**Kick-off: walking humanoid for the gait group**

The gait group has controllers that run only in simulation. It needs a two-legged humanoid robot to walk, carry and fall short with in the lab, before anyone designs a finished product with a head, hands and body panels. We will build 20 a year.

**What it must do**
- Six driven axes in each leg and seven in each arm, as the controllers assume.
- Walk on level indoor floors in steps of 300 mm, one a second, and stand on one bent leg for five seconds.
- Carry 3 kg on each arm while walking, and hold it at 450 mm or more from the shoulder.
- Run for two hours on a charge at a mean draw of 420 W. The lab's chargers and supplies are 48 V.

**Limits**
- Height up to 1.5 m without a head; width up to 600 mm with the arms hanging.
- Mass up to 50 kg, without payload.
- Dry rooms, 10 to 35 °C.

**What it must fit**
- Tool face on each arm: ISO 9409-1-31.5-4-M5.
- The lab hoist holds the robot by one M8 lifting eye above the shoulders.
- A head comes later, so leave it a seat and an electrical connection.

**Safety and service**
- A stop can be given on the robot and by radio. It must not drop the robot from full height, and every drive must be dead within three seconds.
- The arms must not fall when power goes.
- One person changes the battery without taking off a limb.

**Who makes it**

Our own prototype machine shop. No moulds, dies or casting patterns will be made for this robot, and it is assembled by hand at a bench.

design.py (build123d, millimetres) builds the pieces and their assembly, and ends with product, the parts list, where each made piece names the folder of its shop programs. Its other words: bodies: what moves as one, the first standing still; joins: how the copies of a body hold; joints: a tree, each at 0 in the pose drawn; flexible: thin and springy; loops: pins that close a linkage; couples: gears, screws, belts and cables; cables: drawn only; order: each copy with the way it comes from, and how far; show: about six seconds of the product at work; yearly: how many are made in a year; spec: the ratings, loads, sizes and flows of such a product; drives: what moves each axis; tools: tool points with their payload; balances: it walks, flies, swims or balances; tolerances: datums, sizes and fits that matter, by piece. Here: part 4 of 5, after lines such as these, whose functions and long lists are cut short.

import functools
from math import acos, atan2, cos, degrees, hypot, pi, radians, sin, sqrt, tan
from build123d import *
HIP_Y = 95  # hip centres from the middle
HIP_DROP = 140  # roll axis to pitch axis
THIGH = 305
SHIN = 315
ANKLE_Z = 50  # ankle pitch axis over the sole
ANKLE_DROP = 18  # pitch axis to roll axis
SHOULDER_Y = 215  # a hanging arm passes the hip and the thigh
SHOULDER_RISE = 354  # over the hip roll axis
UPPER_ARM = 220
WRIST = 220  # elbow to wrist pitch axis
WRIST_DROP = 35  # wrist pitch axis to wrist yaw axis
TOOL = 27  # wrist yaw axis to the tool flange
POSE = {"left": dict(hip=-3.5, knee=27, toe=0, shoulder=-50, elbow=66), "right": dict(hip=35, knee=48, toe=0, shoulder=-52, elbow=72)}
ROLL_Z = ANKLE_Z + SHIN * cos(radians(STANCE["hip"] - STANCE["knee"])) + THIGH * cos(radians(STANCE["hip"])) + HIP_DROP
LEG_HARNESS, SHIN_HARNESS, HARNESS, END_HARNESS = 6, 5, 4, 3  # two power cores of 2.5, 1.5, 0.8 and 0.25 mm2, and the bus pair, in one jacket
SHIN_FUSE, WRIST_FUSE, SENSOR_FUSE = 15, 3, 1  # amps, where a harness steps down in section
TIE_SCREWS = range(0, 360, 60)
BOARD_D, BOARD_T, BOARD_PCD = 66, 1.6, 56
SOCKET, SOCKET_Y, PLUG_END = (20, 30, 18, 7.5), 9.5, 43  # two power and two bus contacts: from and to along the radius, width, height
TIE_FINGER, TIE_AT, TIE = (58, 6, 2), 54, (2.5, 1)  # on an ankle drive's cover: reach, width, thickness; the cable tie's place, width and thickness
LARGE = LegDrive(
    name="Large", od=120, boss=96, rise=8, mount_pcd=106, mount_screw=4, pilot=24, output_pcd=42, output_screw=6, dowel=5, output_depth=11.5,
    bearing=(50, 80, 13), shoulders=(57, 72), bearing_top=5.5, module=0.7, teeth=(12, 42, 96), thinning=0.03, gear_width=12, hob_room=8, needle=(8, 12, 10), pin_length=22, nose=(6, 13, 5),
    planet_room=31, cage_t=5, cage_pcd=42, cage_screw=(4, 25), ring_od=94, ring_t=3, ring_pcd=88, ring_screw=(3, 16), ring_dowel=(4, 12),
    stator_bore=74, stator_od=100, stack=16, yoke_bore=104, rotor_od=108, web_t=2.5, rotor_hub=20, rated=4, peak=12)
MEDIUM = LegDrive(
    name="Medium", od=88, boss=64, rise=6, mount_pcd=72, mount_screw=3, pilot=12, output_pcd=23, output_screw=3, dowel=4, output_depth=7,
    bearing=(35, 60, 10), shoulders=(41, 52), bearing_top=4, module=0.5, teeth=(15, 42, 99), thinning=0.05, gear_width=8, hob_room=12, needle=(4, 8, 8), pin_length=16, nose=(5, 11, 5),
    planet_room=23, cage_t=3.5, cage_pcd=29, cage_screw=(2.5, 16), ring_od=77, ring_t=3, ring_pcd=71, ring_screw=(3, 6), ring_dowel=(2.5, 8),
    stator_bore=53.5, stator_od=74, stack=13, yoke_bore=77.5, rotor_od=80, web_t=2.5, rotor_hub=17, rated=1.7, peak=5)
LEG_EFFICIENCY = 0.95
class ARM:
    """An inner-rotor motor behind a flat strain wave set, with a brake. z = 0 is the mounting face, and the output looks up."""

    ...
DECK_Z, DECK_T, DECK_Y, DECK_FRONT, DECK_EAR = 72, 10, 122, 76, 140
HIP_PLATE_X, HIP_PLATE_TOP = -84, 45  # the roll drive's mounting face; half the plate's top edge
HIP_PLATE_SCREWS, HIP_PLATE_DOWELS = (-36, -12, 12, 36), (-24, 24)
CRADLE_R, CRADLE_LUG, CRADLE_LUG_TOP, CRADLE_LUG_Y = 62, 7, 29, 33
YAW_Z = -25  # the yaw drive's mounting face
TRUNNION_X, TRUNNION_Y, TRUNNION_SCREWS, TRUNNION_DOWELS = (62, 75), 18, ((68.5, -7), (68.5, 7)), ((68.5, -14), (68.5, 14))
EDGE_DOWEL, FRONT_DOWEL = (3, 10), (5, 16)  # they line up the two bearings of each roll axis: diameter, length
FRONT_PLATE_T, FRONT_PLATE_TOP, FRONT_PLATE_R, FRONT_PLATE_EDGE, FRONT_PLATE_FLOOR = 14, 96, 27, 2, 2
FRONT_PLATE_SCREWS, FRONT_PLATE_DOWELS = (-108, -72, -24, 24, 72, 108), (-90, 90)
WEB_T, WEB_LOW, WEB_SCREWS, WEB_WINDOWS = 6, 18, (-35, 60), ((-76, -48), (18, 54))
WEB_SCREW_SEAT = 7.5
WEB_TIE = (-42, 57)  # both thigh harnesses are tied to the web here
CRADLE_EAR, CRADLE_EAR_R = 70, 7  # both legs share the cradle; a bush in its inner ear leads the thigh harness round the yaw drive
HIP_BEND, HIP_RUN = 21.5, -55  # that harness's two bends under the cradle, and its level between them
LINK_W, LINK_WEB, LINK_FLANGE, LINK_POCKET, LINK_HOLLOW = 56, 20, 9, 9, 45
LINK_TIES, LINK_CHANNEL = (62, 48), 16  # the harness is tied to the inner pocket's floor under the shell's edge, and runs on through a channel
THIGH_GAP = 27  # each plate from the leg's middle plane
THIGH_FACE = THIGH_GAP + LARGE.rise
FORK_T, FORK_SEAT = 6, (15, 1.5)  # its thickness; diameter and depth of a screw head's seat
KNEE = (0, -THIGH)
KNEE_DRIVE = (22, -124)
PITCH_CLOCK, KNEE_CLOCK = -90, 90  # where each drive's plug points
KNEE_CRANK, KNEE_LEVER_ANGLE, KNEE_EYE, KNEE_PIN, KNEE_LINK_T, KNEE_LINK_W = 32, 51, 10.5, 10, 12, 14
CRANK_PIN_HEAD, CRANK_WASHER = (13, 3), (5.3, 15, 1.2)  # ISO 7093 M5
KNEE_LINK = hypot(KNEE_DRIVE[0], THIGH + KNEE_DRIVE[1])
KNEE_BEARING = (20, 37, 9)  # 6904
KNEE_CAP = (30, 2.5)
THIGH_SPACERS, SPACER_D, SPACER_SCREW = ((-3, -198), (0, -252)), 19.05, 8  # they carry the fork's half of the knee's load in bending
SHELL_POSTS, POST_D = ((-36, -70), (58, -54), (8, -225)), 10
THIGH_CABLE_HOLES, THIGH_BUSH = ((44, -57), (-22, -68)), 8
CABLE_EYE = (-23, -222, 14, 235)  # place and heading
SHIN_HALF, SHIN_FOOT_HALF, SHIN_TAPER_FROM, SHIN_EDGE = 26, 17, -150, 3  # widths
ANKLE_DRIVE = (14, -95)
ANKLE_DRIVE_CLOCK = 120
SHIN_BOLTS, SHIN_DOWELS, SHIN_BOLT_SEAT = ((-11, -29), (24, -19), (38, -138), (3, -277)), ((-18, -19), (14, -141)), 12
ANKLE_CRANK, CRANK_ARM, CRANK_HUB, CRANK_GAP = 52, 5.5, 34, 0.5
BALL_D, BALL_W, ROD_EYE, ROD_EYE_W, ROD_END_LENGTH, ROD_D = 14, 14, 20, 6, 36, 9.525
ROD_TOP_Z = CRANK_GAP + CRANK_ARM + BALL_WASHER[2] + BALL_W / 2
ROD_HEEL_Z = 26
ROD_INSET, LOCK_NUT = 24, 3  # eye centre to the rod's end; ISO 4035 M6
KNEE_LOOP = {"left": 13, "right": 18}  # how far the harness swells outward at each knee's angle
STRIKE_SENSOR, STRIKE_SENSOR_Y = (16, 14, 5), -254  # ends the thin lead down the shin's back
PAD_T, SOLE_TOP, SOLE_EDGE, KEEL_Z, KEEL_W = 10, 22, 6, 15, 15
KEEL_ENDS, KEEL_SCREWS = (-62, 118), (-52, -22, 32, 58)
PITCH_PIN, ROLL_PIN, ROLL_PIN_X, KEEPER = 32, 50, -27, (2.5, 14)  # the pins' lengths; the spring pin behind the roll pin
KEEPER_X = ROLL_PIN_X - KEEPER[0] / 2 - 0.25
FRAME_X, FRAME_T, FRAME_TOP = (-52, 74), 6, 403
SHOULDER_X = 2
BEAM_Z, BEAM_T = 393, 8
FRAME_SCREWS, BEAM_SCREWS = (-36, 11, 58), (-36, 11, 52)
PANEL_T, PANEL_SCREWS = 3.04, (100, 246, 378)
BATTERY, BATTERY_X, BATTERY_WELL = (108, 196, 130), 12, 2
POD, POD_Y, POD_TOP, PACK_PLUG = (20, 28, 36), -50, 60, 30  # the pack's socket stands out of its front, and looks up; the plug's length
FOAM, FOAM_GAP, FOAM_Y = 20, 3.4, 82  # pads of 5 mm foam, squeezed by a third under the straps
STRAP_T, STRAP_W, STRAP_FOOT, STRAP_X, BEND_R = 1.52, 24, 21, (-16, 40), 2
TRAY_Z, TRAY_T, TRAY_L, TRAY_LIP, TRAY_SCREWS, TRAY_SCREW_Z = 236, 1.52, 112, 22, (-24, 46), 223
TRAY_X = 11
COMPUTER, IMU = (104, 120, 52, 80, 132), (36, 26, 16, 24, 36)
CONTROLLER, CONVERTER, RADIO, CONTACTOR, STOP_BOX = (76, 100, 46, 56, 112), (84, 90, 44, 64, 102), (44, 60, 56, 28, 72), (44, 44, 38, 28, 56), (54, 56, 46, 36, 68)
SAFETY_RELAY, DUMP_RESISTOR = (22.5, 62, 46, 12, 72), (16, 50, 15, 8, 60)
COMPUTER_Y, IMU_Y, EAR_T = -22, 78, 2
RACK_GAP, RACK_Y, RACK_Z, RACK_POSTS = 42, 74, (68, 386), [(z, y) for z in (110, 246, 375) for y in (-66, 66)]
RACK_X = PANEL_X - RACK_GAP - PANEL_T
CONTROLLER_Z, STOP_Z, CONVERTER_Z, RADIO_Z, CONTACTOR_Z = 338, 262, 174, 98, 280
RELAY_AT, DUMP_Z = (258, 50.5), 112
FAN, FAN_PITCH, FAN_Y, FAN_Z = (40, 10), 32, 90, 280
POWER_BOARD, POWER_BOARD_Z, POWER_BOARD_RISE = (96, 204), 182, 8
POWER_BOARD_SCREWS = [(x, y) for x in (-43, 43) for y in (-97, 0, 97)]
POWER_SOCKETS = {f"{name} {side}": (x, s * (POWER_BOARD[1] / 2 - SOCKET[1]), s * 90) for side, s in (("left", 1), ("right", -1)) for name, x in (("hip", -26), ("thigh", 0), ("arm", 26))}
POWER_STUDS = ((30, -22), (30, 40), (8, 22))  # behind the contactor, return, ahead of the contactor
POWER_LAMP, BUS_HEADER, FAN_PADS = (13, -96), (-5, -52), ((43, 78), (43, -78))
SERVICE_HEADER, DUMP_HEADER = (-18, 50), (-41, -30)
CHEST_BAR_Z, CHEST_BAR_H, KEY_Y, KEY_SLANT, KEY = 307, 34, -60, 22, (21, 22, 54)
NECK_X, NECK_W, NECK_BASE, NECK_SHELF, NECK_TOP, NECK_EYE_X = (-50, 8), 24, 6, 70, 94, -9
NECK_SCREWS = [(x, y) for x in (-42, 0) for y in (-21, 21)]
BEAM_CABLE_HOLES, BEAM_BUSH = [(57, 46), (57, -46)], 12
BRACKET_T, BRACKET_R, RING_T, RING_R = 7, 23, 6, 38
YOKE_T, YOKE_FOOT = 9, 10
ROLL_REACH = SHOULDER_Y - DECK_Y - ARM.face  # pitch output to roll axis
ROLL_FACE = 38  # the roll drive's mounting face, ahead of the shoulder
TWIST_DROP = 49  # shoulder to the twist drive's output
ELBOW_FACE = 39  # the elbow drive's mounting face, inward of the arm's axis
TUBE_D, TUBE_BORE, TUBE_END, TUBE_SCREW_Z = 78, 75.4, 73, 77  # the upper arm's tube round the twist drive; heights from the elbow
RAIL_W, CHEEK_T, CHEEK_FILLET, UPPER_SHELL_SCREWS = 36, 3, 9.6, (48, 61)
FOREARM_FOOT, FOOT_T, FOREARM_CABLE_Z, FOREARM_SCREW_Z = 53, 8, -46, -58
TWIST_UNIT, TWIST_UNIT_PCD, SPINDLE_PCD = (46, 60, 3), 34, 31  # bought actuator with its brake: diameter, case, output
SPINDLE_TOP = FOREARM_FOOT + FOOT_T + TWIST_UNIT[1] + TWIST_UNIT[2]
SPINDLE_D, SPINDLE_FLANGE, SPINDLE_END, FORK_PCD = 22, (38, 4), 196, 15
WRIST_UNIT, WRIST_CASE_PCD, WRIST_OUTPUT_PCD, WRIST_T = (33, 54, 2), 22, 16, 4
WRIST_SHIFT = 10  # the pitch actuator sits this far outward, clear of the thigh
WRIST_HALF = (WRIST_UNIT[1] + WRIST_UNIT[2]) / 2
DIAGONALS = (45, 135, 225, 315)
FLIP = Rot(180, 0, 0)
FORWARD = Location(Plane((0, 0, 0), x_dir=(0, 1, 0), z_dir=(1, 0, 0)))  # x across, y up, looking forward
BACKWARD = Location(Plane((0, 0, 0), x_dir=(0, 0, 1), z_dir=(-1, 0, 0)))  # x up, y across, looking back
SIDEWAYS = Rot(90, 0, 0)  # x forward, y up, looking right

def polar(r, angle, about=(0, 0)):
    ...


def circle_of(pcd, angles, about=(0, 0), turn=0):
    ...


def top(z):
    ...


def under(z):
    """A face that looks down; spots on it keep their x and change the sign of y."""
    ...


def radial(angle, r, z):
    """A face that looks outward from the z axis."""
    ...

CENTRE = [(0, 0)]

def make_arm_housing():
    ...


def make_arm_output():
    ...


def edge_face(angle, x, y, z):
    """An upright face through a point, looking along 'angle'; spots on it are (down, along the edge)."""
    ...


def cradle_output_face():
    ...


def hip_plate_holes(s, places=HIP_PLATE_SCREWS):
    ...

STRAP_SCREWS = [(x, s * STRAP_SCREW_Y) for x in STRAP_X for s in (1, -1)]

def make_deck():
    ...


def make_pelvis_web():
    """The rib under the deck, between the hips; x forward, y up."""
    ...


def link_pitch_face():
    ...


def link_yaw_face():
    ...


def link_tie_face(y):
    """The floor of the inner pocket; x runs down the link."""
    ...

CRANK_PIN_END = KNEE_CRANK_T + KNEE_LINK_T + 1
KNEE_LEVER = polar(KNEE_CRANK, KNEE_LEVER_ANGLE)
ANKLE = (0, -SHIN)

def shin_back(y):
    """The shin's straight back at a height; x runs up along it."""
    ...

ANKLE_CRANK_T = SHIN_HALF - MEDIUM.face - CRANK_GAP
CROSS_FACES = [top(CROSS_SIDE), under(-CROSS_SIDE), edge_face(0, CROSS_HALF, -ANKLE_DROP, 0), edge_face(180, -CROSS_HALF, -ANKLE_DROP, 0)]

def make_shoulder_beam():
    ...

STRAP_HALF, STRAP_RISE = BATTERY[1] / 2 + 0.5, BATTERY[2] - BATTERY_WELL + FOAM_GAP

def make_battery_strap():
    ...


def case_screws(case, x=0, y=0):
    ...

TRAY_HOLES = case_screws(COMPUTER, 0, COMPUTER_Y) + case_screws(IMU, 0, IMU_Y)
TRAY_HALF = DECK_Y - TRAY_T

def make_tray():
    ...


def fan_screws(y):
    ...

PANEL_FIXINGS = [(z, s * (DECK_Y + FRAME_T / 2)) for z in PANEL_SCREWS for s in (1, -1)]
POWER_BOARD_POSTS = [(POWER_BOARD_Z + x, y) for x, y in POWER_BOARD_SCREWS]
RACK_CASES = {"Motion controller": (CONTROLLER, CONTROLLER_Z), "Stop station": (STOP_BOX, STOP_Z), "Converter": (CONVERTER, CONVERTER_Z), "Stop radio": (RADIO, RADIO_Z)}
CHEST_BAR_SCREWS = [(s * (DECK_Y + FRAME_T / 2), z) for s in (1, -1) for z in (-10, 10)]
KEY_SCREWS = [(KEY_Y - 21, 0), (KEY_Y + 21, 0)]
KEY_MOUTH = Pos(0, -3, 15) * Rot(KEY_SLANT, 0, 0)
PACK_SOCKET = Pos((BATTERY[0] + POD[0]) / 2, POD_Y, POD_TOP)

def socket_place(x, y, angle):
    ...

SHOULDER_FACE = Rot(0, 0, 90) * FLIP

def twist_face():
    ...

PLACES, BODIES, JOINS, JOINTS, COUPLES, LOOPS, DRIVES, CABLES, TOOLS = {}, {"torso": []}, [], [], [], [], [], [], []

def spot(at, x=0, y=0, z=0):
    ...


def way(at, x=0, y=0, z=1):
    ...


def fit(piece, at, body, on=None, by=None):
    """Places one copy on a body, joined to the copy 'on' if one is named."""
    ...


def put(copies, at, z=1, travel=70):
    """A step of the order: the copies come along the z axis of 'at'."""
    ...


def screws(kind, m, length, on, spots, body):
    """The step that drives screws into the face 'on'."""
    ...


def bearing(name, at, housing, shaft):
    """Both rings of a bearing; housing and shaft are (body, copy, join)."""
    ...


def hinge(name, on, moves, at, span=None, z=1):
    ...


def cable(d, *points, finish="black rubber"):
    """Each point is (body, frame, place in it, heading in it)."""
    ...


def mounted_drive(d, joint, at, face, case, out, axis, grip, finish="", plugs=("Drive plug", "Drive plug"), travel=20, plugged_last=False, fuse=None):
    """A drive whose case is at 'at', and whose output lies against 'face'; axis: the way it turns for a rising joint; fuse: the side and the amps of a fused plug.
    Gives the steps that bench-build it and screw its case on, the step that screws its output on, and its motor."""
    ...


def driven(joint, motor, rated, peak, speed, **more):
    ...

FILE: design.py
def plug_end(d, body, at, side, leaving):
    """Where the harness leaves one of a drive's two plugs, or arrives at it."""
    return body, at, (PLUG_END, side * SOCKET_Y, d.board + SOCKET[3] / 2), (1 if leaving else -1, 0, 0)


def toward(at, goal):
    """The plug of a drive that lies further along a direction."""
    return 1 if Vector(way(at, y=1, z=0)).dot(Vector(goal)) > 0 else -1


TORSO = Pos(0, 0, ROLL_Z)
DECK = TORSO * top(DECK_Z)
PANEL = TORSO * Pos(FRAME_X[0], 0, 0) * BACKWARD
RACK = PANEL * top(PANEL_T + RACK_GAP)
POWER = PANEL * Pos(POWER_BOARD_Z, 0, PANEL_T + POWER_BOARD_RISE)
LEG_SPEED = 570


def power_plug(name, leaving=True):
    return "torso", POWER * socket_place(*POWER_SOCKETS[name]), (PLUG_END, 0, BOARD_T + SOCKET[3] / 2), (1 if leaving else -1, 0, 0)

def build_leg(side, s):
    """Gives the steps that build one leg on the bench, and its trunnion."""
    pose, name = POSE[side], lambda part: f"{side} {part}"
    cradle, link, thigh, shin, cross, foot, crank, coupler = map(name, ("cradle", "hip link", "thigh", "shin", "ankle cross", "foot", "knee crank", "knee link"))
    dorsi = pose["knee"] - pose["hip"] + pose["toe"]
    hip = TORSO * Pos(0, s * HIP_Y, 0)
    LINK = hip * top(-HIP_DROP) * SIDEWAYS
    THIGH_AT = LINK * Rot(0, 0, pose["hip"])
    SHIN_AT = THIGH_AT * Pos(*KNEE) * Rot(0, 0, -pose["knee"])
    ANKLE_AT = SHIN_AT * Pos(*ANKLE) * Rot(0, 0, dorsi)
    KEEL = ANKLE_AT * Pos(0, -ANKLE_Z)
    SOLE = KEEL * Rot(-90, 0, 0)
    lever, ahead, front = KNEE_LEVER_ANGLE - pose["knee"], way(THIGH_AT, x=1, z=0), way(SHIN_AT, x=1, z=0)
    across, torque = way(LINK), [t * LARGE.ratio * LEG_EFFICIENCY for t in (LARGE.rated, LARGE.peak)]

    def lateral(frame, x, y, v, facing=1, spin=0):
        """A place v outward of the leg's middle plane, looking outward (1) or inward (-1)."""
        at = frame * Pos(x, y, -s * v) * Rot(0, 0, spin)
        return at if -s * facing > 0 else at * FLIP

    def outward(frame, spots, v, facing=1):
        return lateral(frame, 0, 0, v, facing), [(x, -s * facing * y) for x, y in spots]

    OUT = lateral(LINK, 0, 0, 0)

    # hip: roll drive, cradle, yaw drive, link
    plate_at, link_at = hip * Pos(HIP_PLATE_X, 0, 0) * FORWARD, LINK if s < 0 else LINK * Rot(0, 180, 0)
    roll_at, yaw_at = plate_at * Rot(0, 0, 90), hip * top(YAW_Z) * FLIP * Rot(0, 0, s * 90)
    hinge(name("hip roll"), "torso", cradle, plate_at, [-20, 30], s)
    hinge(name("hip yaw"), cradle, link, hip, [-45, 45], s)
    hinge(name("hip pitch"), link, thigh, LINK, [-40 - pose["hip"], 100 - pose["hip"]])
    hinge(name("knee"), thigh, shin, SHIN_AT, [-pose["knee"], 105 - pose["knee"]], -1)
    roll, roll_out, motor = mounted_drive(LARGE, name("hip roll"), roll_at, hip * cradle_output_face(), "torso", cradle, (s, 0, 0), CRADLE_LUG, " bright")
    driven(name("hip roll"), motor, *torque, LEG_SPEED)
    last = ("Bus terminator", "Drive plug")[::toward(yaw_at, (1, 0, 0))]
    yaw, yaw_out, motor = mounted_drive(LARGE, name("hip yaw"), yaw_at, link_at * link_yaw_face(), cradle, link, (0, 0, s), LINK_FLANGE, plugs=last, travel=80)
    driven(name("hip yaw"), motor, *torque, LEG_SPEED)
    nose_at = hip * Pos(TRUNNION_X[0], 0, 0) * FORWARD
    trunnion, hip_plate = fit("Trunnion", nose_at, cradle), fit("Hip plate", plate_at, "torso")
    carrier, hip_link = fit("Yaw cradle", hip, cradle), fit("Hip link", link_at, link)
    dowel, half = "Dowel {}x{}".format(*EDGE_DOWEL), EDGE_DOWEL[1] / 2
    steps = [{"put": [hip_plate]}, put([fit(dowel, DECK * Pos(x, y, -half), "torso", hip_plate, "press") for x, y in hip_plate_holes(s, HIP_PLATE_DOWELS)], hip, 1, 10),
             *roll, put(carrier, roll_at, 1, 20), roll_out, put(fit("Cable bush 8", hip * Pos(0, -s * CRADLE_EAR, YAW_Z), cradle, carrier, "press"), hip, 1, 12),
             {"group": trunnion, "steps": [{"put": [trunnion]}, put([fit(dowel, hip * Pos(x, y, YAW_Z - half), cradle, trunnion, "press") for x, y in TRUNNION_DOWELS], hip, -1, 10)]},
             put("@" + trunnion, hip), screws("Cap", 4, 12, hip * under(YAW_Z - 3.8), TRUNNION_SCREWS, cradle), *yaw, put(hip_link, hip, -1, 20), yaw_out,
             {"put": [fit("Link tie", link_at * link_tie_face(y), link, hip_link, "tie") for y in LINK_TIES], "in_place": "tied"}]

    # foot
    keel, block = fit("Keel", KEEL, foot), fit("Ankle cross", ANKLE_AT, cross)
    sole, roll_axis = fit("Sole", SOLE, foot), ANKLE_AT * Pos(0, -ANKLE_DROP) * Rot(0, 90, 0)
    hinge(name("ankle pitch"), shin, cross, ANKLE_AT, [-45 - dorsi, 45 - dorsi])
    hinge(name("ankle roll"), cross, foot, roll_axis, [-20, 20], s)
    bushes = [put(fit("Flanged bush 8", ANKLE_AT * face, cross, block, "press"), ANKLE_AT * face, 1, 12) for face in CROSS_FACES]
    foot_steps = [{"put": [keel]}, put(fit("Heel shaft", ANKLE_AT * Pos(-ANKLE_CRANK, 0, BALL_W / 2 - ROD_HEEL_Z), foot, keel, "press"), KEEL, 1, 30), {"group": cross, "steps": [{"put": [block]}, *bushes]},
                  put("@" + cross, SOLE, 1, 40), put(fit("Ankle roll pin", roll_axis * top(ROLL_PIN_X), foot), roll_axis, -1, 100),
                  put(fit("Spring pin", ANKLE_AT * Pos(KEEPER_X, -ANKLE_DROP, -KEEPER[1] / 2), foot, keel, "press"), KEEL, 1, 20),
                  put(sole, SOLE, -1, 20), screws("Sunk", 4, 12, SOLE * under(PAD_T), [(x, 0) for x in KEEL_SCREWS], foot),
                  put([fit(pad, SOLE, foot, sole, "glue") for pad in ("Heel pad", "Toe pad")], SOLE, -1, 10)]

    # shin: each half carries a drive, its crank and its rod
    halves, half_steps, motors, heel_screws, ankle_drives = {}, {}, [], [], {}
    knee_shaft = fit("Knee shaft", lateral(THIGH_AT, *KNEE, 1.2 - THIGH_GAP - FORK_T), thigh)
    for z, hand in ((1, "Right"), (-1, "Left")):
        k = -s * z
        joint, rod = name(("outer" if k > 0 else "inner") + " ankle crank"), name(("outer" if k > 0 else "inner") + " calf rod")
        half = halves[k] = fit(f"{hand} shin half", SHIN_AT, shin)
        at = ankle_drives[k] = lateral(SHIN_AT, *ANKLE_DRIVE, k * SHIN_HALF, -k, ANKLE_DRIVE_CLOCK)
        crank_at = lateral(SHIN_AT, *ANKLE_DRIVE, k * (SHIN_HALF - MEDIUM.face), -k, 180 + dorsi)
        hinge(joint, shin, joint, SHIN_AT * Pos(*ANKLE_DRIVE))
        drive, on_output, motor = mounted_drive(MEDIUM, joint, at, crank_at * FLIP, shin, joint, across, 10, fuse=None if k > 0 else (-toward(at, front), SENSOR_FUSE))
        motors.append(motor)
        cover, lid = f"Medium cover-{len(PLACES['Medium cover'])}", at * under(MEDIUM.end + 0.4)
        drive[0]["steps"].append(put(fit("Breather" if k < 0 else "Breather black", lid, shin, cover, "glue"), lid, 1, 5))
        if k < 0:
            drive[0]["steps"].append(put(fit("Hub ring", lid, shin, cover, "glue"), lid, 1, 5))
        upper, lower = crank_at * Pos(ANKLE_CRANK, 0, ANKLE_CRANK_T + CRANK_GAP - ROD_TOP_Z), lateral(ANKLE_AT, -ANKLE_CRANK, 0, k * ROD_HEEL_Z, k)
        run = (lower.position - upper.position).normalized()
        square = (Vector(across) - run * run.dot(Vector(across))).normalized()
        eyes = [Location(Plane(p.position, x_dir=run * w, z_dir=square)) for p, w in ((upper, 1), (lower, -1))]
        rod_steps = [{"put": [fit("Calf rod", eyes[0] * edge_face(0, ROD_INSET, 0, 0), rod)]}]
        for eye, ball, body in ((eyes[0], upper, joint), (eyes[1], lower, foot)):
            nut = eye * edge_face(0, ROD_INSET - LOCK_NUT, 0, 0) * Rot(0, 0, 30)
            rod_steps += [{"group": (end := fit("Rod end eye", eye, rod)), "steps": [{"put": [end, fit("Rod end ball", ball, body)]}, put(fit("Lock nut M6", nut, rod), nut, 1, 20)]}, put("@" + end, nut, -1, 20)]
        JOINTS.append({"name": rod, "type": "ball", "on": joint, "moves": rod, "at": spot(upper), "axis": list(run)})
        LOOPS.append({"between": [rod, foot], "type": "ball", "at": spot(lower), "axis": across})
        crank_steps = [{"put": [fit("Ankle crank", crank_at, joint)]}, screws("Sunk", 6, 30, crank_at * top(ANKLE_CRANK_T), [(ANKLE_CRANK, 0)], joint),
                       put(fit("Ball washer", upper * top(BALL_W / 2), joint), crank_at, -1, 30), {"group": rod, "steps": rod_steps},
                       put("@" + rod, crank_at, -1, 30), put(fit("Nut M6", upper * under(-BALL_W / 2), joint), crank_at, -1, 20)]
        heel_screws.append(screws("Button", 6, 25, lower * top(BALL_W / 2), CENTRE, foot))
        half_steps[k] = [{"put": [half]}, put(bearing("Bearing 20x37", lateral(SHIN_AT, 0, 0, k * SHIN_HALF, -k), (shin, half, "press"), (thigh,)), at, -1, 15),
                         *drive, {"group": joint, "steps": crank_steps}, put("@" + joint, at, 1, 35), on_output]
    ankle = [t * MEDIUM.ratio * LEG_EFFICIENCY * 2 for t in (MEDIUM.rated, MEDIUM.peak)]
    driven(name("ankle pitch"), motors[0], *ankle, LEG_SPEED, **{"with": name("ankle roll")})
    driven(name("ankle roll"), motors[1], *[t * ROD_HEEL_Z / ANKLE_CRANK for t in ankle], LEG_SPEED, **{"with": name("ankle pitch")})
    pin = polar(KNEE_CRANK, lever, KNEE)
    coupler_at = THIGH_AT * Pos(*pin) * Rot(0, 0, degrees(atan2(KNEE_DRIVE[1] - KNEE[1], KNEE_DRIVE[0])))
    bar = fit("Knee link", coupler_at, coupler)
    link_bushes = [fit("Bush 10x12", coupler_at * Pos(x, 0, -KNEE_LINK_T / 2), coupler, bar, "press") for x in (0, KNEE_LINK)]
    half_steps[-s].insert(1, put([fit("Dowel 5x16", SHIN_AT * Pos(x, y, -8), shin, halves[-s], "press") for x, y in SHIN_DOWELS], SHIN_AT, -1, 30))
    lever_pin = fit("Knee lever pin", SHIN_AT * Pos(*KNEE_LEVER, -20), shin, halves[1], "glue")
    ankle_pin = [put(fit("Ankle pitch pin", ANKLE_AT * top(-PITCH_PIN / 2), shin), OUT, 1, 40), *[screws("Button", 5, 8, lateral(SHIN_AT, *ANKLE, k * PITCH_PIN / 2, k), CENTRE, shin) for k in (1, -1)]]
    sensor_at = SHIN_AT * shin_back(STRIKE_SENSOR_Y)
    shin_steps = [*half_steps[1], put(lever_pin, OUT, -1, 30), put(fit("Knee spacer", SHIN_AT * top(KNEE_BEARING[2] - SHIN_HALF), thigh), OUT, -1, 30),
                  {"group": coupler, "steps": [{"put": [bar]}, put(link_bushes, OUT, 1, 15)]}, put("@" + coupler, OUT, -1, 30),
                  {"group": name("inner shin"), "steps": half_steps[-1]}, put("@" + name("inner shin"), OUT, -1, 40), screws("Cap", 4, 20, SHIN_AT * top(SHIN_BOLT_SEAT), SHIN_BOLTS, shin),
                  {"group": foot, "steps": foot_steps}, put("@" + foot, SOLE, -1, 60), *ankle_pin, *heel_screws, put(fit("Strike sensor", sensor_at, shin, halves[1], "glue"), sensor_at, 1, 10)]

    # thigh: plate, pitch and knee drives, crank, knee
    hand = side.capitalize()
    pitch_at, knee_at = lateral(THIGH_AT, 0, 0, THIGH_FACE, -1, PITCH_CLOCK), lateral(THIGH_AT, *KNEE_DRIVE, THIGH_FACE, -1, KNEE_CLOCK)
    crank_at = lateral(THIGH_AT, *KNEE_DRIVE, THIGH_FACE - LARGE.face, -1, lever)
    hinge(crank, thigh, crank, THIGH_AT * Pos(*KNEE_DRIVE), None, -1)
    hinge(coupler, crank, coupler, coupler_at * Pos(KNEE_LINK, 0))
    LOOPS.append({"between": [coupler, shin], "at": spot(coupler_at), "axis": across})
    backward = [-v for v in across]
    pitch, pitch_out, motor = mounted_drive(LARGE, name("hip pitch"), pitch_at, link_at * link_pitch_face(), thigh, link, backward, 11, fuse=(-toward(pitch_at, ahead), SHIN_FUSE))
    driven(name("hip pitch"), motor, *torque, LEG_SPEED)
    knee, knee_out, motor = mounted_drive(LARGE, crank, knee_at, crank_at * FLIP, thigh, crank, backward, 11)
    driven(name("knee"), motor, *torque, LEG_SPEED)
    crank_copy, fork_face, pin_at = fit("Knee crank", crank_at, crank), -THIGH_GAP - FORK_T, crank_at * Pos(KNEE_CRANK, 0)

    def knee_cap(v, facing):
        at = lateral(THIGH_AT, *KNEE, v, facing)
        return [put(fit("Knee cap", at, thigh), at, 1, 10), screws("Sunk", 6, 16, at * top(KNEE_CAP[1]), CENTRE, thigh)]

    def shim(v):
        return put(fit("Shim 20x25", lateral(THIGH_AT, *KNEE, v), thigh), OUT, -1, 70)

    plate = fit(f"{hand} thigh plate", THIGH_AT * top(-s * THIGH_GAP), thigh)
    thigh_steps = [{"put": [plate]}, put([fit("Cable bush 8", lateral(THIGH_AT, x, y, THIGH_GAP, -1), thigh, plate, "press") for x, y in THIGH_CABLE_HOLES], OUT, -1, 12),
                   *pitch, *knee,
                   {"group": crank, "steps": [{"put": [crank_copy]}, put(fit("Crank pin", pin_at, crank, crank_copy, "press"), OUT, 1, 40)]}, put("@" + crank, OUT, -1, 20), knee_out,
                   put([knee_shaft, *[fit("Thigh spacer", lateral(THIGH_AT, x, y, -THIGH_GAP), thigh) for x, y in THIGH_SPACERS]], OUT, -1, 20),
                   screws("Sunk", SPACER_SCREW, 25, *outward(THIGH_AT, THIGH_SPACERS, THIGH_FACE), thigh), *knee_cap(THIGH_FACE, 1), shim(SHIN_HALF),
                   {"group": shin, "steps": shin_steps}, put("@" + shin, OUT, -1, 110),
                   put(fit("Crank washer", pin_at * top(CRANK_PIN_END), crank), OUT, -1, 10), screws("Button", 5, 8, pin_at * top(CRANK_PIN_END + CRANK_WASHER[2]), CENTRE, crank), shim(-THIGH_GAP),
                   put(fit("Knee fork", THIGH_AT * top(s * (THIGH_GAP + FORK_T / 2)), thigh), OUT, -1, 20),
                   screws("Button", SPACER_SCREW, 20, *outward(THIGH_AT, THIGH_SPACERS, fork_face + FORK_SEAT[1], -1), thigh), *knee_cap(fork_face, -1)]
    shell = fit(f"{hand} outer thigh shell", THIGH_AT, thigh)
    inserts = [fit("Insert M3", lateral(THIGH_AT, x, y, THIGH_FACE, -1), thigh, shell, "press") for x, y in SHELL_POSTS]
    steps += [{"group": thigh, "steps": thigh_steps}, put("@" + thigh, OUT, 1, 60), pitch_out, {"group": shell, "steps": [{"put": [shell]}, put(inserts, OUT, -1, 10)]}, put("@" + shell, OUT, 1, 110),
              put(fit(f"{hand} inner thigh shell", THIGH_AT, thigh), OUT, -1, 80), screws("Cap", 3, 16, *outward(THIGH_AT, SHELL_POSTS, THIGH_GAP - 4, -1), thigh)]

    # the harness, from drive to drive
    def on(body, frame, x, y, v, heading):
        return body, frame, (x, y, -s * v), (heading[0], heading[1], -s * heading[2])

    def pelvis(body, x, y, z, heading):
        return body, TORSO, (x, s * y, z), (heading[0], s * heading[1], heading[2])

    out_y, ear, sunk = (0, s, 0), HIP_Y - CRADLE_EAR, LINK_POCKET - (LINK_WEB + LEG_HARNESS) / 2
    (fx, fy), (bx, by), (ex, ey, ev, heading) = *THIGH_CABLE_HOLES, CABLE_EYE
    cable(LEG_HARNESS, power_plug(f"hip {side}"), pelvis("torso", -84, 134, 134, (-0.5, 0, -1)), pelvis("torso", -124, 112, 80, (-0.5, -0.4, -1)), plug_end(LARGE, "torso", roll_at, toward(roll_at, out_y), False))
    cable(LEG_HARNESS, plug_end(LARGE, "torso", roll_at, -toward(roll_at, out_y), True), pelvis("torso", -131, 64, 65, (0.2, -1, 0)), pelvis("torso", -104, 30, 54, (1, -0.5, -0.4)), pelvis("torso", -56, 20, 32, (1, -0.1, -0.3)),
          pelvis(cradle, -26, 22, 25, (1, 0.3, 0)), plug_end(LARGE, cradle, yaw_at, toward(yaw_at, (-1, 0, 0)), False))
    # The thigh harness is held between its three loops: tied to the web, bushed in the cradle, and tied to the link, in whose pocket it passes under the shell's edge.
    cable(LEG_HARNESS, power_plug(f"thigh {side}"), pelvis("torso", -84, 140, 164, (-0.5, 0, -1)), pelvis("torso", -91, 118, 128, (0.1, -1, -0.8)), pelvis("torso", -78, 62, 97, (0.3, -1, -0.1)),
          pelvis("torso", -70, 19, 78, (0.3, -0.7, -1)), pelvis("torso", WEB_TIE[0], (WEB_T + LEG_HARNESS) / 2, WEB_TIE[1], (1, 0, 0)), pelvis("torso", -6, 8, 54, (1, 0.1, -0.3)), pelvis(cradle, 21, 15, 17, (-0.2, 0.2, -1)),
          pelvis(cradle, 0, ear, YAW_Z + 1, (0, 0, -1)), *[pelvis(cradle, 0, *polar(HIP_BEND, a, (ear + HIP_BEND, HIP_RUN + HIP_BEND)), (0, *polar(1, a + 90))) for a in (180, 225, 270)],
          *[pelvis(cradle if a else link, 0, *polar(HIP_BEND, a, (HIP_Y + sunk - HIP_BEND, HIP_RUN - HIP_BEND)), (0, *polar(1, a - 90))) for a in (90, 45, 0)], on(link, LINK, 0, LINK_TIES[1] - 2, sunk, (0, -1, 0)),
          on(link, LINK, 2, 21, -14, (0.6, -1, -0.7)), on(thigh, THIGH_AT, 10, -46, -25, (0.6, -1, 0.4)),
          on(thigh, THIGH_AT, fx, fy, 24, (0, 0, 1)), on(thigh, THIGH_AT, fx, fy, 54, (0, 0, 1)), on(thigh, THIGH_AT, fx - 6.5, fy - 4, 74, (-0.5, -0.5, 0.7)), plug_end(LARGE, thigh, knee_at, toward(knee_at, ahead), False))
    cable(LEG_HARNESS, plug_end(LARGE, thigh, knee_at, -toward(knee_at, ahead), True), plug_end(LARGE, thigh, pitch_at, toward(pitch_at, ahead), False))
    # The loop over the knee runs from the shell's eye to a tie on the outer ankle drive. It is 170 long, and swells outward as the knee bends.
    leaving, swell = (*polar(1, heading), 0), KNEE_LOOP[side]
    outer, inner = ankle_drives[1], ankle_drives[-1]
    lane, level = -toward(outer, front) * SOCKET_Y, MEDIUM.board - 0.5
    tie_at = outer * Pos(TIE_AT, lane, level)
    cable(SHIN_HARNESS, plug_end(LARGE, thigh, pitch_at, -toward(pitch_at, ahead), True), on(thigh, THIGH_AT, bx, by, 62, (0, 0, -1)), on(thigh, THIGH_AT, bx, by, 26, (0, 0, -1)),
          on(thigh, THIGH_AT, -22, -90, 10, (0, -1, 0)), on(thigh, THIGH_AT, -20, -180, 13, (0, -1, 0)), on(thigh, THIGH_AT, -15.5, -207, ev, (-0.2, -1, 0)), on(thigh, THIGH_AT, *polar(7, heading, (ex, ey)), ev, leaving),
          on(thigh, THIGH_AT, -37, -254, 40 + swell / 2, (0, -0.6, 1)), on(shin, SHIN_AT, -36, -6, 74 + swell, (0.1, -1, 0)), (shin, tie_at, (0, 0, SHIN_HARNESS / 2), (-1, 0, 0)), plug_end(MEDIUM, shin, outer, -toward(outer, front), False))
    steps.append({"put": [fit("Cable tie", tie_at, shin, f"Medium cover-{len(PLACES['Medium cover']) - (s < 0)}", "tie")], "in_place": "tied"})
    cable(SHIN_HARNESS, plug_end(MEDIUM, shin, outer, toward(outer, front), True), on(shin, SHIN_AT, -16, -33, 50, (-0.5, 0, -1)), on(shin, SHIN_AT, -33, -34, 0, (0, 0, -1)), on(shin, SHIN_AT, -16, -33, -50, (0.5, 0, -1)),
          plug_end(MEDIUM, shin, inner, toward(inner, front), False))
    # The strike sensor's lead stays outside the inner calf rod, and passes before it only at the sensor, where the rod leaves it room.
    cable(END_HARNESS, plug_end(MEDIUM, shin, inner, -toward(inner, front), True), on(shin, SHIN_AT, -32, -54, -58, (-0.5, -0.7, 1)), on(shin, SHIN_AT, -35, -100, -40, (0.1, -1, 0.2)), on(shin, SHIN_AT, -19, -150, -34, (0.1, -1, 0.1)),
          on(shin, SHIN_AT, -13.5, -238, -30, (0, -1, 0.1)), (shin, sensor_at, (-STRIKE_SENSOR[0] / 4, -s * STRIKE_SENSOR[1] / 2, STRIKE_SENSOR[2] / 2), (0, s, 0)))
    return steps, trunnion


def build_arm(side, s):
    """Gives the steps that fit the pitch drive to the side frame, and those that build the arm on it."""
    pose, name, hand = POSE[side], lambda part: f"{side} {part}", side.capitalize()
    shoulder, yoke, upper, fore, spindle, wrist, tool = map(name, ("shoulder", "shoulder yoke", "upper arm", "forearm", "spindle", "wrist", "tool"))
    UPPER = TORSO * Pos(SHOULDER_X, s * SHOULDER_Y, SHOULDER_RISE) * Rot(0, -pose["shoulder"], 0)
    ELBOW = UPPER * top(-UPPER_ARM)
    FORE = ELBOW * Rot(0, -pose["elbow"], 0)
    WRIST_AT = FORE * top(-WRIST) * Rot(0, 0, 90 + s * 90)
    HAND = WRIST_AT * top(-WRIST_DROP)
    inward = Rot(0, 0, 90 - s * 90) * SIDEWAYS
    outward = SIDEWAYS if s < 0 else SIDEWAYS * FLIP
    pitch_at = TORSO * Pos(SHOULDER_X, s * DECK_Y, SHOULDER_RISE) * outward
    bracket_at = UPPER * Pos(0, -s * ROLL_REACH, 0) * outward
    roll_at = UPPER * Pos(ROLL_FACE, 0, 0) * FORWARD * Rot(0, 0, 90)
    yoke_at = UPPER * Pos(ROLL_FACE + ARM.face, 0, 0) * FORWARD
    twist_at = UPPER * top(-TWIST_DROP - ARM.face) * Rot(0, 0, 180)
    rail_at, fore_at = ELBOW * inward * top(ELBOW_FACE), FORE * inward * top(ELBOW_FACE + ARM.face)
    elbow_at = rail_at * Rot(0, 0, 90 + s * 30)
    across, behind = way(SIDEWAYS), way(UPPER, x=-1, z=0)
    hinge(name("shoulder pitch"), "torso", shoulder, UPPER * SIDEWAYS, [-60 - pose["shoulder"], 170 - pose["shoulder"]])
    hinge(name("shoulder roll"), shoulder, yoke, UPPER * FORWARD, [-10, 120], s)
    hinge(name("arm twist"), yoke, upper, UPPER, [-90, 90], s)
    hinge(name("elbow"), upper, fore, ELBOW * SIDEWAYS, [-pose["elbow"], 130 - pose["elbow"]])
    hinge(name("forearm twist"), fore, spindle, FORE, [-90, 90], s)
    hinge(name("wrist pitch"), spindle, wrist, WRIST_AT * SIDEWAYS, [-45, 45], -s)
    hinge(name("wrist yaw"), wrist, tool, HAND * FORWARD, [-45, 45], -1)
    drives = {}
    for joint, at, face, case, out, axis, grip, speed, more in (
            ("shoulder pitch", pitch_at, bracket_at * SHOULDER_FACE, "torso", shoulder, across, BRACKET_T, 150, {}),
            ("shoulder roll", roll_at, yoke_at * FLIP, shoulder, yoke, way(UPPER, x=s, z=0), YOKE_T - 4, 150, dict(plugs=("Limb plug", "Limb plug"))),
            ("arm twist", twist_at, yoke_at * twist_face(), upper, yoke, way(UPPER, z=-s), YOKE_FOOT - 4, 180, dict(travel=100, plugged_last=True)),
            ("elbow", elbow_at, fore_at * FLIP, upper, fore, across, BRACKET_T - 4, 180, dict(fuse=(-toward(elbow_at, behind), WRIST_FUSE)))):
        *drives[joint], motor = mounted_drive(ARM, name(joint), at, face, case, out, axis, grip, **more)
        driven(name(joint), motor, ARM.rated, ARM.peak, speed, brake=True)

    def actuator(kind, joint, at, case, out, rated, peak):
        motor = [fit(f"{kind} actuator case", at, case), fit(f"{kind} actuator output", at, out)]
        driven(name(joint), motor, rated, peak, 180, brake=True)
        return put(motor, at, 1, 40)

    turn_at = FORE * under(-FOREARM_FOOT - FOOT_T)
    spindle_at = turn_at * top(TWIST_UNIT[1] + TWIST_UNIT[2])
    nod_at, wave_at = WRIST_AT * Pos(0, -WRIST_HALF - WRIST_SHIFT, 0) * Rot(-90, 0, 0), HAND * Pos(-WRIST_HALF, 0, 0) * FORWARD

    def wrist_screws(at, body):
        return screws("Sunk", 2.5, 8, at * under(-WRIST_T), circle_of(WRIST_CASE_PCD, DIAGONALS), body)

    def wrist_output_screws(at, body):
        return screws("Sunk", 2.5, 8, at * top(2 * WRIST_HALF + WRIST_T), circle_of(WRIST_OUTPUT_PCD, DIAGONALS), body)

    wrist_steps = [{"put": [fit("Wrist link", WRIST_AT, wrist)]}, actuator("Wrist", "wrist yaw", wave_at, wrist, tool, 3, 7), wrist_screws(wave_at, wrist),
                   put(fit("Tool flange", HAND, tool), wave_at, 1, 50), wrist_output_screws(wave_at, tool)]
    fore_steps = [{"put": [fit("Forearm bracket", fore_at, fore)]}, actuator("Forearm", "forearm twist", turn_at, fore, spindle, 5, 11),
                  screws("Cap", 3, 14, FORE * top(-FOREARM_FOOT), circle_of(TWIST_UNIT_PCD, DIAGONALS), fore), put(fit("Forearm spindle", spindle_at, spindle), turn_at, 1, 10),
                  screws("Cap", 3, 10, spindle_at * top(SPINDLE_FLANGE[1]), circle_of(SPINDLE_PCD, DIAGONALS), spindle)]
    shell, fork = fit(f"{hand} upper arm shell", ELBOW, upper), fit("Wrist fork", WRIST_AT, spindle)
    pad = ELBOW * inward * top(ELBOW_FACE)
    inserts = [fit("Insert M3", pad * Pos(0, y), upper, shell, "press") for y in UPPER_SHELL_SCREWS]
    tube_at = ELBOW * Rot(0, 0, 180)
    tube = fit("Upper arm tube", tube_at, upper)
    lower = [{"put": [fit("Upper arm", rail_at, upper)]}, {"group": shell, "steps": [{"put": [shell]}, put(inserts, pad, 1, 10)]}, put("@" + shell, pad, -1, 90),
             screws("Sunk", 3, 10, rail_at * top(RING_T), [(0, y) for y in UPPER_SHELL_SCREWS], upper), *drives["elbow"][0], {"group": tube, "steps": [{"put": [tube]}, *drives["arm twist"][0]]}, put("@" + tube, ELBOW, 1, 20),
             *[screws("Button", 3, 6, tube_at * radial(angle, TUBE_D / 2, TUBE_SCREW_Z), CENTRE, upper) for angle in TIE_SCREWS], put(fit("Twist bracket", yoke_at, yoke), twist_at, 1, 20), drives["arm twist"][1],
             {"group": fore, "steps": fore_steps}, put("@" + fore, fore_at, 1, 80), drives["elbow"][1], put(fit(f"{hand} forearm shell", FORE, fore), FORE, -1, 190),
             *[screws("Button", 3, 8, FORE * radial(angle, TWIST_UNIT[0] / 2 + 2, FOREARM_SCREW_Z), CENTRE, fore) for angle in (0, 180)],
             put(fork, FORE, -1, 10), put(fit("Wrist sleeve", FORE * top(-SPINDLE_END - WRIST_T), spindle, fork, "press"), FORE, -1, 5),
             screws("Cap", 2.5, 10, FORE * under(-SPINDLE_END - WRIST_T), circle_of(FORK_PCD + 1, DIAGONALS), spindle),
             actuator("Wrist", "wrist pitch", nod_at, spindle, wrist, 3, 7), wrist_screws(nod_at, spindle), {"group": wrist, "steps": wrist_steps}, put("@" + wrist, nod_at, 1, 50), wrist_output_screws(nod_at, wrist)]
    steps = [put(fit("Shoulder bracket", bracket_at, shoulder), pitch_at, 1, 20), drives["shoulder pitch"][1], *drives["shoulder roll"][0],
             {"group": upper, "steps": lower}, {"put": ["@" + upper], "path": [way(roll_at, z=8), [0, s * 110, 0]]}, drives["shoulder roll"][1]]
    TOOLS.append({"on": f"Tool flange-{len(PLACES['Tool flange'])}", "at": spot(HAND, z=-TOOL), "payload_kg": 3})

    def on(body, frame, x, y, z, heading):
        return body, frame, (x, s * y, z), (heading[0], s * heading[1], heading[2])

    out_y, hole = (0, s, 0), BEAM_CABLE_HOLES[0]
    cable(HARNESS, power_plug(f"arm {side}"), on("torso", TORSO, -73, 128, 222, (-0.1, 0, 1)), on("torso", TORSO, -77, 110, 256, (0, -0.4, 1)), on("torso", TORSO, -76, 94, 305, (0.1, -0.8, 1)), on("torso", TORSO, -54, 32, 322, (1, -0.6, 0)),
          on("torso", TORSO, 20, 24, 318, (1, 0, 0)), on("torso", TORSO, 66, 38, 334, (0.1, 0.4, 1)), plug_end(ARM, "torso", pitch_at, toward(pitch_at, (0, 0, -1)), False))
    cable(HARNESS + 1, plug_end(ARM, "torso", pitch_at, toward(pitch_at, (0, 0, 1)), True), on("torso", TORSO, 61, 47, 376, (-0.1, 0, 1)), on("torso", TORSO, *hole, BEAM_Z + 4, (0, 0, 1)), on("torso", TORSO, 82, 54, 424, (1, 0.4, 0)),
          on("torso", TORSO, 113, 68, 384, (0.1, 0.3, -1)), on("torso", TORSO, 102, 108, 354, (-0.5, 1, 0.5)), on("torso", TORSO, 80, 124, 420, (-0.6, 0.3, 1)), on("torso", TORSO, 64, 146, 438, (-0.6, 1, 0.1)),
          on(shoulder, UPPER, -27, -34, 76, (-0.15, 1, -0.6)), plug_end(ARM, shoulder, roll_at, -toward(roll_at, out_y), False))
    cable(HARNESS + 1, plug_end(ARM, shoulder, roll_at, toward(roll_at, out_y), True), on(shoulder, UPPER, -50, 20, 62, (-1, 0.6, -0.5)), on(yoke, UPPER, -60, 46, 6, (0, 0.3, -1)), on(upper, UPPER, -62, 36, -66, (-0.1, -0.4, -1)),
          on(upper, UPPER, -64, 14, -110, (0, -0.3, -1)), plug_end(ARM, upper, twist_at, toward(twist_at, out_y), False))
    cable(HARNESS, plug_end(ARM, upper, twist_at, -toward(twist_at, out_y), True), on(upper, UPPER, -60, 0, -145, (0, 0.8, -1)), on(upper, ELBOW, -46, 30, 54, (0.8, 0.5, -1)), plug_end(ARM, upper, elbow_at, toward(elbow_at, behind), False))
    cable(END_HARNESS, plug_end(ARM, upper, elbow_at, -toward(elbow_at, behind), True), on(upper, ELBOW, -16, 46, 52, (0.3, 1, -0.3)), on(upper, ELBOW, -6, 48, 16, (0.3, -0.1, -1)), on(fore, FORE, 0, 47, -34, (0, -0.3, -1)),
          on(fore, FORE, 0, 28, FOREARM_CABLE_Z, (0, -1, 0)), on(fore, FORE, 0, 17, FOREARM_CABLE_Z, (0, -1, 0)), on(fore, FORE, 0, 6, 1.5 - FOREARM_FOOT - FOOT_T, (0, 0, -1)))
    cable(END_HARNESS, on(fore, FORE, 0, -1.5, -FOREARM_FOOT - FOOT_T, (0, 0, -1)), on(spindle, FORE, 0, 0, -SPINDLE_TOP, (0, 0, -1)), (spindle, WRIST_AT, (0, 0, WRIST_UNIT[0] / 2), (0, 0, -1)))
    wide = -WRIST_HALF - WRIST_SHIFT - WRIST_T - 12
    cable(END_HARNESS, (spindle, nod_at, (0, 0, -1), (0, 0, -1)), (spindle, WRIST_AT, (0, wide, -16), (0, 0, -1)), (wrist, HAND, (0, wide + 18, 4), (0, 1, -0.8)), (wrist, HAND, (0, -WRIST_UNIT[0] / 2, 0), (0, 1, 0)))
    return drives["shoulder pitch"][0], steps


def case_on(piece, case, at, length=6):
    """A bought case and its four screws."""
    return [put(fit(piece, at, "torso"), at, 1, 60), screws("Cap", 3, length, at * top(EAR_T), case_screws(case), "torso")]

def build_robot():
    T, sides = "torso", (("left", 1), ("right", -1))
    pack_at = DECK * Pos(BATTERY_X, 0, DECK_T - BATTERY_WELL)
    pack, plug_at = fit("Battery", pack_at, T), pack_at * PACK_SOCKET
    deck, web, front_dowel = fit("Deck", DECK, T), fit("Pelvis web", TORSO * SIDEWAYS, T), "Dowel {}x{}".format(*FRONT_DOWEL)
    dowels = [fit(front_dowel, DECK * edge_face(0, DECK_FRONT - FRONT_DOWEL[1] / 2, y, DECK_T / 2), T, deck, "press") for y in FRONT_PLATE_DOWELS]
    order = [{"put": [deck]}, put(dowels, FORWARD, 1, 10), put(web, DECK, -1, 20), screws("Cap", 4, 12, DECK * top(DECK_T - WEB_SCREW_SEAT), [(x, 0) for x in WEB_SCREWS], T), put(pack, DECK)]
    for x in STRAP_X:
        strap = fit("Battery strap", DECK * Pos(x, 0, DECK_T), T)
        pads = [fit("Foam pad", DECK * Pos(x, y, DECK_T + STRAP_RISE), T, strap, "glue") for y in (FOAM_Y, -FOAM_Y)]
        order += [{"group": strap, "steps": [{"put": [strap]}, put(pads, DECK, -1, 10)]}, put("@" + strap, DECK, 1, 160)]
    order.append(screws("Cap", 4, 10, DECK * top(DECK_T + STRAP_T), STRAP_SCREWS, T))
    tray_at, beam_at = TORSO * Pos(TRAY_X, 0, TRAY_Z), TORSO * top(BEAM_Z)
    tray, beam = fit("Tray", tray_at, T), fit("Shoulder beam", beam_at, T)
    tray_steps = [{"put": [tray]}, put([fit("Clinch nut M3", tray_at * Pos(x, y) * FLIP, T, tray, "press") for x, y in TRAY_HOLES], tray_at, -1, 10)]
    arms, frame_screws = [], []
    for side, s in sides:
        lip = tray_at * edge_face(-s * 90, 0, s * TRAY_HALF, TRAY_SCREW_Z - TRAY_Z)
        tray_steps.append(put([fit("Clinch nut M4", lip * Pos(0, s * (x - TRAY_X)), T, tray, "press") for x in TRAY_SCREWS], lip, 1, 10))
        pitch, arm = build_arm(side, s)
        face = TORSO * edge_face(s * 90, 0, s * (DECK_Y + FRAME_T), 0)
        frame = fit(f"{side.capitalize()} side frame", TORSO * SIDEWAYS * top(-s * DECK_Y), T)
        order += [{"group": frame, "steps": [{"put": [frame]}, *pitch]}, put("@" + frame, face, 1, 100), screws("Sunk", 4, 16, face, [(-DECK_Z - DECK_T / 2, -s * x) for x in FRAME_SCREWS], T)]
        frame_screws += [screws("Sunk", 4, 10, face, [(-TRAY_SCREW_Z, -s * x) for x in TRAY_SCREWS], T), screws("Sunk", 4, 16, face, [(-BEAM_Z - BEAM_T / 2, -s * x) for x in BEAM_SCREWS], T)]
        arms += arm
    tray_steps += case_on("Computer", COMPUTER, tray_at * Pos(0, COMPUTER_Y, TRAY_T)) + case_on("Inertial sensor", IMU, tray_at * Pos(0, IMU_Y, TRAY_T))
    order += [{"group": tray, "steps": tray_steps}, put("@" + tray, FORWARD, 1, 140), put(beam, DECK, 1, 30),
              put([fit("Cable bush 12", beam_at * Pos(x, y, BEAM_T), T, beam, "press") for x, y in BEAM_CABLE_HOLES], DECK, 1, 12), *frame_screws, *arms]

    bridge_at = TORSO * Pos(DECK_FRONT, 0, 0) * FORWARD
    bridge = fit("Front plate", bridge_at, T)
    for side, s in sides:
        steps, trunnion = build_leg(side, s)
        rings = bearing("Bearing 20x32", bridge_at * Pos(s * HIP_Y, 0, 1), (T, bridge, "glue"), (f"{side} cradle", trunnion, "press"))
        order += [{"group": f"{side} leg", "steps": [*steps, put(rings, FORWARD, 1, 15)]}, put(f"@{side} leg", DECK, -1, 60), screws("Cap", 4, 16, DECK * top(DECK_T - 4.2), hip_plate_holes(s), T)]
    order += [put(bridge, FORWARD, 1, 40), screws("Cap", 5, 16, bridge_at * top(FRONT_PLATE_T - 6), [(y, DECK_Z + DECK_T / 2) for y in FRONT_PLATE_SCREWS], T),
              {"put": [fit("Web tie", TORSO * SIDEWAYS * Pos(*WEB_TIE), T, web, "tie")], "in_place": "tied"}]

    # the back: power board, contactor and fans on the panel; controller, converter and stop gear on the rack
    board, skin = fit("Power board", POWER, T), PANEL * top(PANEL_T)
    places = [POWER * socket_place(*p) * top(BOARD_T) for p in POWER_SOCKETS.values()]
    sockets = [fit("Drive socket", at, T, board, "solder") for at in places]
    panel = fit("Back panel", PANEL, T)
    nuts = [fit("Clinch nut M4", PANEL * Pos(*p) * FLIP, T, panel, "press") for p in RACK_POSTS]
    order += [{"group": panel, "steps": [{"put": [panel]}, put(nuts, PANEL, -1, 10)]}, put("@" + panel, PANEL, 1, 20), screws("Button", 3, 10, skin, PANEL_FIXINGS, T),
              put([fit("Standoff M3", skin * Pos(*p), T) for p in POWER_BOARD_POSTS], PANEL, 1, 10),
              {"group": board, "steps": [{"put": [board]}, put([*sockets, fit("Power lamp", POWER * Pos(*POWER_LAMP, BOARD_T), T, board, "solder")], POWER, 1, 10)]}, put("@" + board, PANEL, 1, 20),
              screws("Button", 3, 6, POWER * top(BOARD_T), POWER_BOARD_SCREWS, T),
              *[put(fit("Limb plug", at, T, socket, "press"), at * Rot(0, 90, 0), 1, 12) for at, socket in zip(places, sockets)],
              *case_on("Contactor", CONTACTOR, skin * Pos(CONTACTOR_Z, 0)), *case_on("Dump resistor", DUMP_RESISTOR, skin * Pos(DUMP_Z, 0)),
              put([fit("Fan", skin * Pos(FAN_Z, y), T) for y in (FAN_Y, -FAN_Y)], PANEL, 1, 20),
              screws("Cap", 3, 14, skin * top(FAN[1]), fan_screws(FAN_Y) + fan_screws(-FAN_Y), T), put([fit("Standoff M4", skin * Pos(*p), T) for p in RACK_POSTS], PANEL, 1, 10),
              put(fit("Rack plate", RACK, T), PANEL, 1, 20), screws("Cap", 4, 8, RACK * top(PANEL_T), RACK_POSTS, T),
              *case_on("Safety relay", SAFETY_RELAY, RACK * Pos(*RELAY_AT, PANEL_T) * Rot(0, 0, 90))]
    extras = {"Stop station": ("Stop button", top(STOP_BOX[2])), "Stop radio": ("Antenna", Pos(0, -14, RADIO[2])), "Motion controller": ("Service port", edge_face(0, CONTROLLER[0] / 2, -24, 19))}
    for piece, (case, z) in RACK_CASES.items():
        at = RACK * Pos(z, 0, PANEL_T)
        steps = case_on(piece, case, at)
        if piece in extras:
            steps[0]["put"].append(fit(extras[piece][0], at * extras[piece][1], T))
        order += steps

    # chest and neck
    bar_at = TORSO * Pos(FRAME_X[1], 0, CHEST_BAR_Z) * FORWARD
    key_at, neck_at = bar_at * Pos(KEY_Y, 0, PANEL_T), beam_at * top(BEAM_T)
    socket, post = fit("Key socket", key_at, T), fit("Neck post", neck_at, T)
    order += [put(fit("Chest bar", bar_at, T), bar_at, 1, 20), screws("Button", 3, 10, bar_at * top(PANEL_T), CHEST_BAR_SCREWS, T), put(socket, bar_at, 1, 20),
              screws("Button", 3, 6, bar_at * top(PANEL_T + 3), KEY_SCREWS, T), put(fit("Key plug", key_at * KEY_MOUTH, T, socket, "press"), key_at * KEY_MOUTH, 1, 15),
              put(post, DECK, 1, 20), screws("Cap", 4, 12, neck_at * top(NECK_BASE), NECK_SCREWS, T), put(fit("Head socket", neck_at * SIDEWAYS, T, post, "glue"), SIDEWAYS, 1, 45),
              put(fit("Lifting eye", neck_at * Pos(NECK_EYE_X, 0, NECK_SHELF), T), DECK, 1, 45)]
    order.append(put(fit("Battery plug", plug_at, T, pack, "press"), DECK, 1, 12))

    def at(x, y, z, *heading):
        return T, TORSO, (x, y, z), heading

    tip, lid, rack = key_at * KEY_MOUTH * top(KEY[2]), FRAME_X[0] - PANEL_T - POWER_BOARD_RISE - BOARD_T, RACK_X
    relay_side, relay_foot = CONTACTOR[1] / 2, CONTACTOR_Z - CONTACTOR[0] / 2
    live, ground, keyed = [at(lid, y, POWER_BOARD_Z + x, 1, 0, -0.3) for x, y in POWER_STUDS]
    cable(6, (T, plug_at, (0, -5, PACK_PLUG), (0, 0, 1)), at(78, -50, 250, 0, 0.1, 1), at(69, -48, 284, -0.3, -0.1, 1), at(62, -55, 303, 0, -0.3, 1), at(FRAME_X[1] + PANEL_T, KEY_Y, CHEST_BAR_Z, 1, 0, 0), finish="red rubber")
    cable(6, (T, tip, (0, 0, 0), (0, 0, 1)), at(150, -58, 318, -0.3, 0, 1), at(112, -44, 368, -0.3, 0.3, 1), at(92, -20, 414, -1, 0.3, 0.6), at(48, -8, 422, -1, 0.1, -0.6), at(30, -6, 380, -0.2, 0, -1),
          at(0, -12, 338, -1, -0.3, -0.3), at(-54, -22, 334, -1, 0, 0), at(-76, -14, CONTACTOR_Z + CONTACTOR[0] / 2, 0, 0, -1))
    cable(6, at(-86, -11, relay_foot, 0, 0, -1), live, finish="red rubber")
    cable(6, at(-86, 11, relay_foot, 0, 0, -1), at(-86, 16, 218, 0, 0.1, -1), keyed, finish="red rubber")
    cable(6, (T, plug_at, (0, 5, PACK_PLUG), (0, 0, 1)), at(76, -26, 236, 0, 0.9, 1), at(76, 24, 258, -0.1, 1, 0.2), at(44, 52, 266, -1, 0.1, 0.1), at(-52, 51, 274, -1, 0, 0), at(-84, 46, 246, 0, -0.2, -1), ground)
    cable(HARNESS, at(lid, SERVICE_HEADER[1], POWER_BOARD_Z + SERVICE_HEADER[0], -1, 0, 0), at(-90, 70, 168, -0.4, 1, 0), at(rack - 6, 86, 170, -1, 0, 0), at(rack - 26, CONVERTER[1] / 2, 168, 0, -1, 0))
    cable(HARNESS, at(lid, DUMP_HEADER[1], POWER_BOARD_Z + DUMP_HEADER[0], -1, 0, 0), at(-88, -36, 130, 0, -0.6, -1), at(-72, -42, DUMP_Z, 1, 0, -0.2), at(-63, -DUMP_RESISTOR[1] / 2, DUMP_Z, 0, 1, 0))
    cable(HARNESS, at(lid, BUS_HEADER[1], POWER_BOARD_Z + BUS_HEADER[0], -1, 0, 0), at(-90, -72, 184, -0.3, -1, 0.5), at(-100, -96, 215, -0.4, -0.2, 1), at(rack - 14, -90, 300, -0.1, 0.4, 1), at(rack - 18, -CONTROLLER[1] / 2, 330, 0, 1, 0))
    cable(3, at(rack - 24, 33, CONVERTER_Z + CONVERTER[0] / 2, 0, 0, 1), at(rack - 24, 33, CONTROLLER_Z - CONTROLLER[0] / 2, 0, 0, 1))
    cable(3, at(rack - 20, 0, CONVERTER_Z - CONVERTER[0] / 2, 0, 0, -1), at(rack - 20, 0, RADIO_Z + RADIO[0] / 2, 0, 0, -1))
    cable(3, at(rack - 30, -RADIO[1] / 2, RADIO_Z, 0, -1, 0), at(rack - 30, -56, 130, 0, 0, 1), at(rack - 30, -56, 230, 0, 0, 1), at(rack - 30, -STOP_BOX[1] / 2, STOP_Z - 8, 0, 1, 0), finish="yellow rubber")
    relay_z, relay_y = RELAY_AT
    cable(3, at(rack - 38, STOP_BOX[1] / 2, STOP_Z, 0, 1, 0), at(rack - 38, relay_y - SAFETY_RELAY[0] / 2, STOP_Z, 0, 1, 0), finish="yellow rubber")
    cable(3, at(rack - 30, relay_y - 5, relay_z + SAFETY_RELAY[1] / 2, 0, 0, 1), at(rack - 30, relay_y - 5, CONTROLLER_Z - CONTROLLER[0] / 2, 0, 0, 1), finish="yellow rubber")
    cable(HARNESS, at(rack - 16, relay_y + SAFETY_RELAY[0] / 2, relay_z + 14, 0, 1, 0), at(rack + 2, 84, 276, 1, 0, 0), at(-84, 52, 290, 0, -1, 0), at(-82, relay_side, CONTACTOR_Z + 8, 0, -1, 0), finish="yellow rubber")
    cable(HARNESS, at(rack, 20, 330, 1, 0, 0), at(-54, 18, 344, 1, 0, 0), at(-10, 10, 322, 0.6, 0, -1), at(-4, 10, TRAY_Z + TRAY_T + COMPUTER[2], 0, 0, -1))
    cable(3, at(TRAY_X, COMPUTER_Y + COMPUTER[1] / 2, 248, 0, 1, 0), at(TRAY_X, IMU_Y - IMU[1] / 2, 248, 0, 1, 0))
    cable(3, at(-32, -NECK_W / 2 - 4, BEAM_Z + 35, 0, -1, 0), at(-8, -36, 436, 1, 0, 0), at(24, -22, 414, 0.5, 0.3, -1), at(28, -18, 380, 0, 0, -1), at(28, -18, TRAY_Z + TRAY_T + COMPUTER[2], 0, 0, -1))
    for s in (1, -1):
        cable(1.6, at(-60, s * FAN_Y, FAN_Z - FAN[0] / 2, 0, 0, -1), at(-72, s * 84, 236, 0, 0, -1), at(lid, s * FAN_PADS[0][1], POWER_BOARD_Z + FAN_PADS[0][0], 1, 0, -0.5))
    return order


ORDER = build_robot()


def stride(side, ahead, lift):
    drop = ROLL_Z - HIP_DROP - ANKLE_Z - lift
    reach, pose = hypot(ahead, drop), POSE[side]
    hip = degrees(atan2(ahead, drop) + acos((THIGH**2 + reach**2 - SHIN**2) / (2 * THIGH * reach)))
    knee = 180 - degrees(acos((THIGH**2 + SHIN**2 - reach**2) / (2 * THIGH * SHIN)))
    ankle = min(knee - hip, 44)
    return {f"{side} hip pitch": round(hip - pose["hip"], 1), f"{side} knee": round(knee - pose["knee"], 1), f"{side} ankle pitch": round(ankle - pose["knee"] + pose["hip"] - pose["toe"], 1)}


def arm_pose(side, pitch, elbow, roll=6, twist=0, wrist=0):
    return {f"{side} shoulder pitch": pitch - POSE[side]["shoulder"], f"{side} elbow": elbow - POSE[side]["elbow"], f"{side} shoulder roll": roll, f"{side} arm twist": twist,
            f"{side} forearm twist": 2 * wrist, f"{side} wrist pitch": wrist, f"{side} wrist yaw": wrist / 2}


def hips(side, roll, yaw):
    return {f"{side} hip roll": roll, f"{side} ankle roll": -roll, f"{side} hip yaw": yaw}


SHOW = [{"move": {**stride("left", -180, 1), **stride("right", 150, 1), **arm_pose("left", 20, 50), **arm_pose("right", -40, 50)}, "seconds": 0.7},
        {"move": {**stride("left", 0, 60), **stride("right", -10, 1), **arm_pose("left", -10, 50), **arm_pose("right", -10, 50)}, "seconds": 0.6},
        {"move": {**stride("left", 150, 1), **stride("right", -180, 1), **arm_pose("left", -40, 50), **arm_pose("right", 20, 50)}, "seconds": 0.6},
        {"move": {**stride("left", -10, 1), **stride("right", 0, 60), **arm_pose("left", -10, 50), **arm_pose("right", -10, 50)}, "seconds": 0.6},
        {"move": {**stride("left", -180, 1), **stride("right", 150, 1), **arm_pose("left", 20, 50), **arm_pose("right", -40, 50)}, "seconds": 0.6},
        {"move": {**stride("left", 0, 50), **stride("right", 0, 1), **hips("left", 12, 20), **arm_pose("left", 0, 40, 30, -20, 20), **arm_pose("right", 70, 90, 30, 30, 30)}, "seconds": 1.1},
        {"move": {**stride("left", 0, 1), **stride("right", 60, 90), **hips("left", 0, 0), **hips("right", 12, 20), **arm_pose("left", 50, 80, 10, 10, -20), **arm_pose("right", 95, 70, 30, -25, -30)}, "seconds": 1.1},
        {"move": {joint["joint"]: 0 for joint in DRIVES}, "seconds": 1.1}]


def copies(name, piece):
    return [at * piece for at in PLACES[name]]


if __name__ == "__main__":
    assembly = Compound(children=[
        *copies("Deck", make_deck()),  # Deck
        *copies("Pelvis web", make_pelvis_web()),  # Pelvis web
        *copies("Battery strap", make_battery_strap()),  # Battery strap
        *copies("Tray", make_tray()),  # Tray
        *copies("Shoulder beam", make_shoulder_beam()),  # Shoulder beam
        *copies("Arm housing", make_arm_housing()),  # Arm housing
        *copies("Arm output", make_arm_output()),  # Arm output
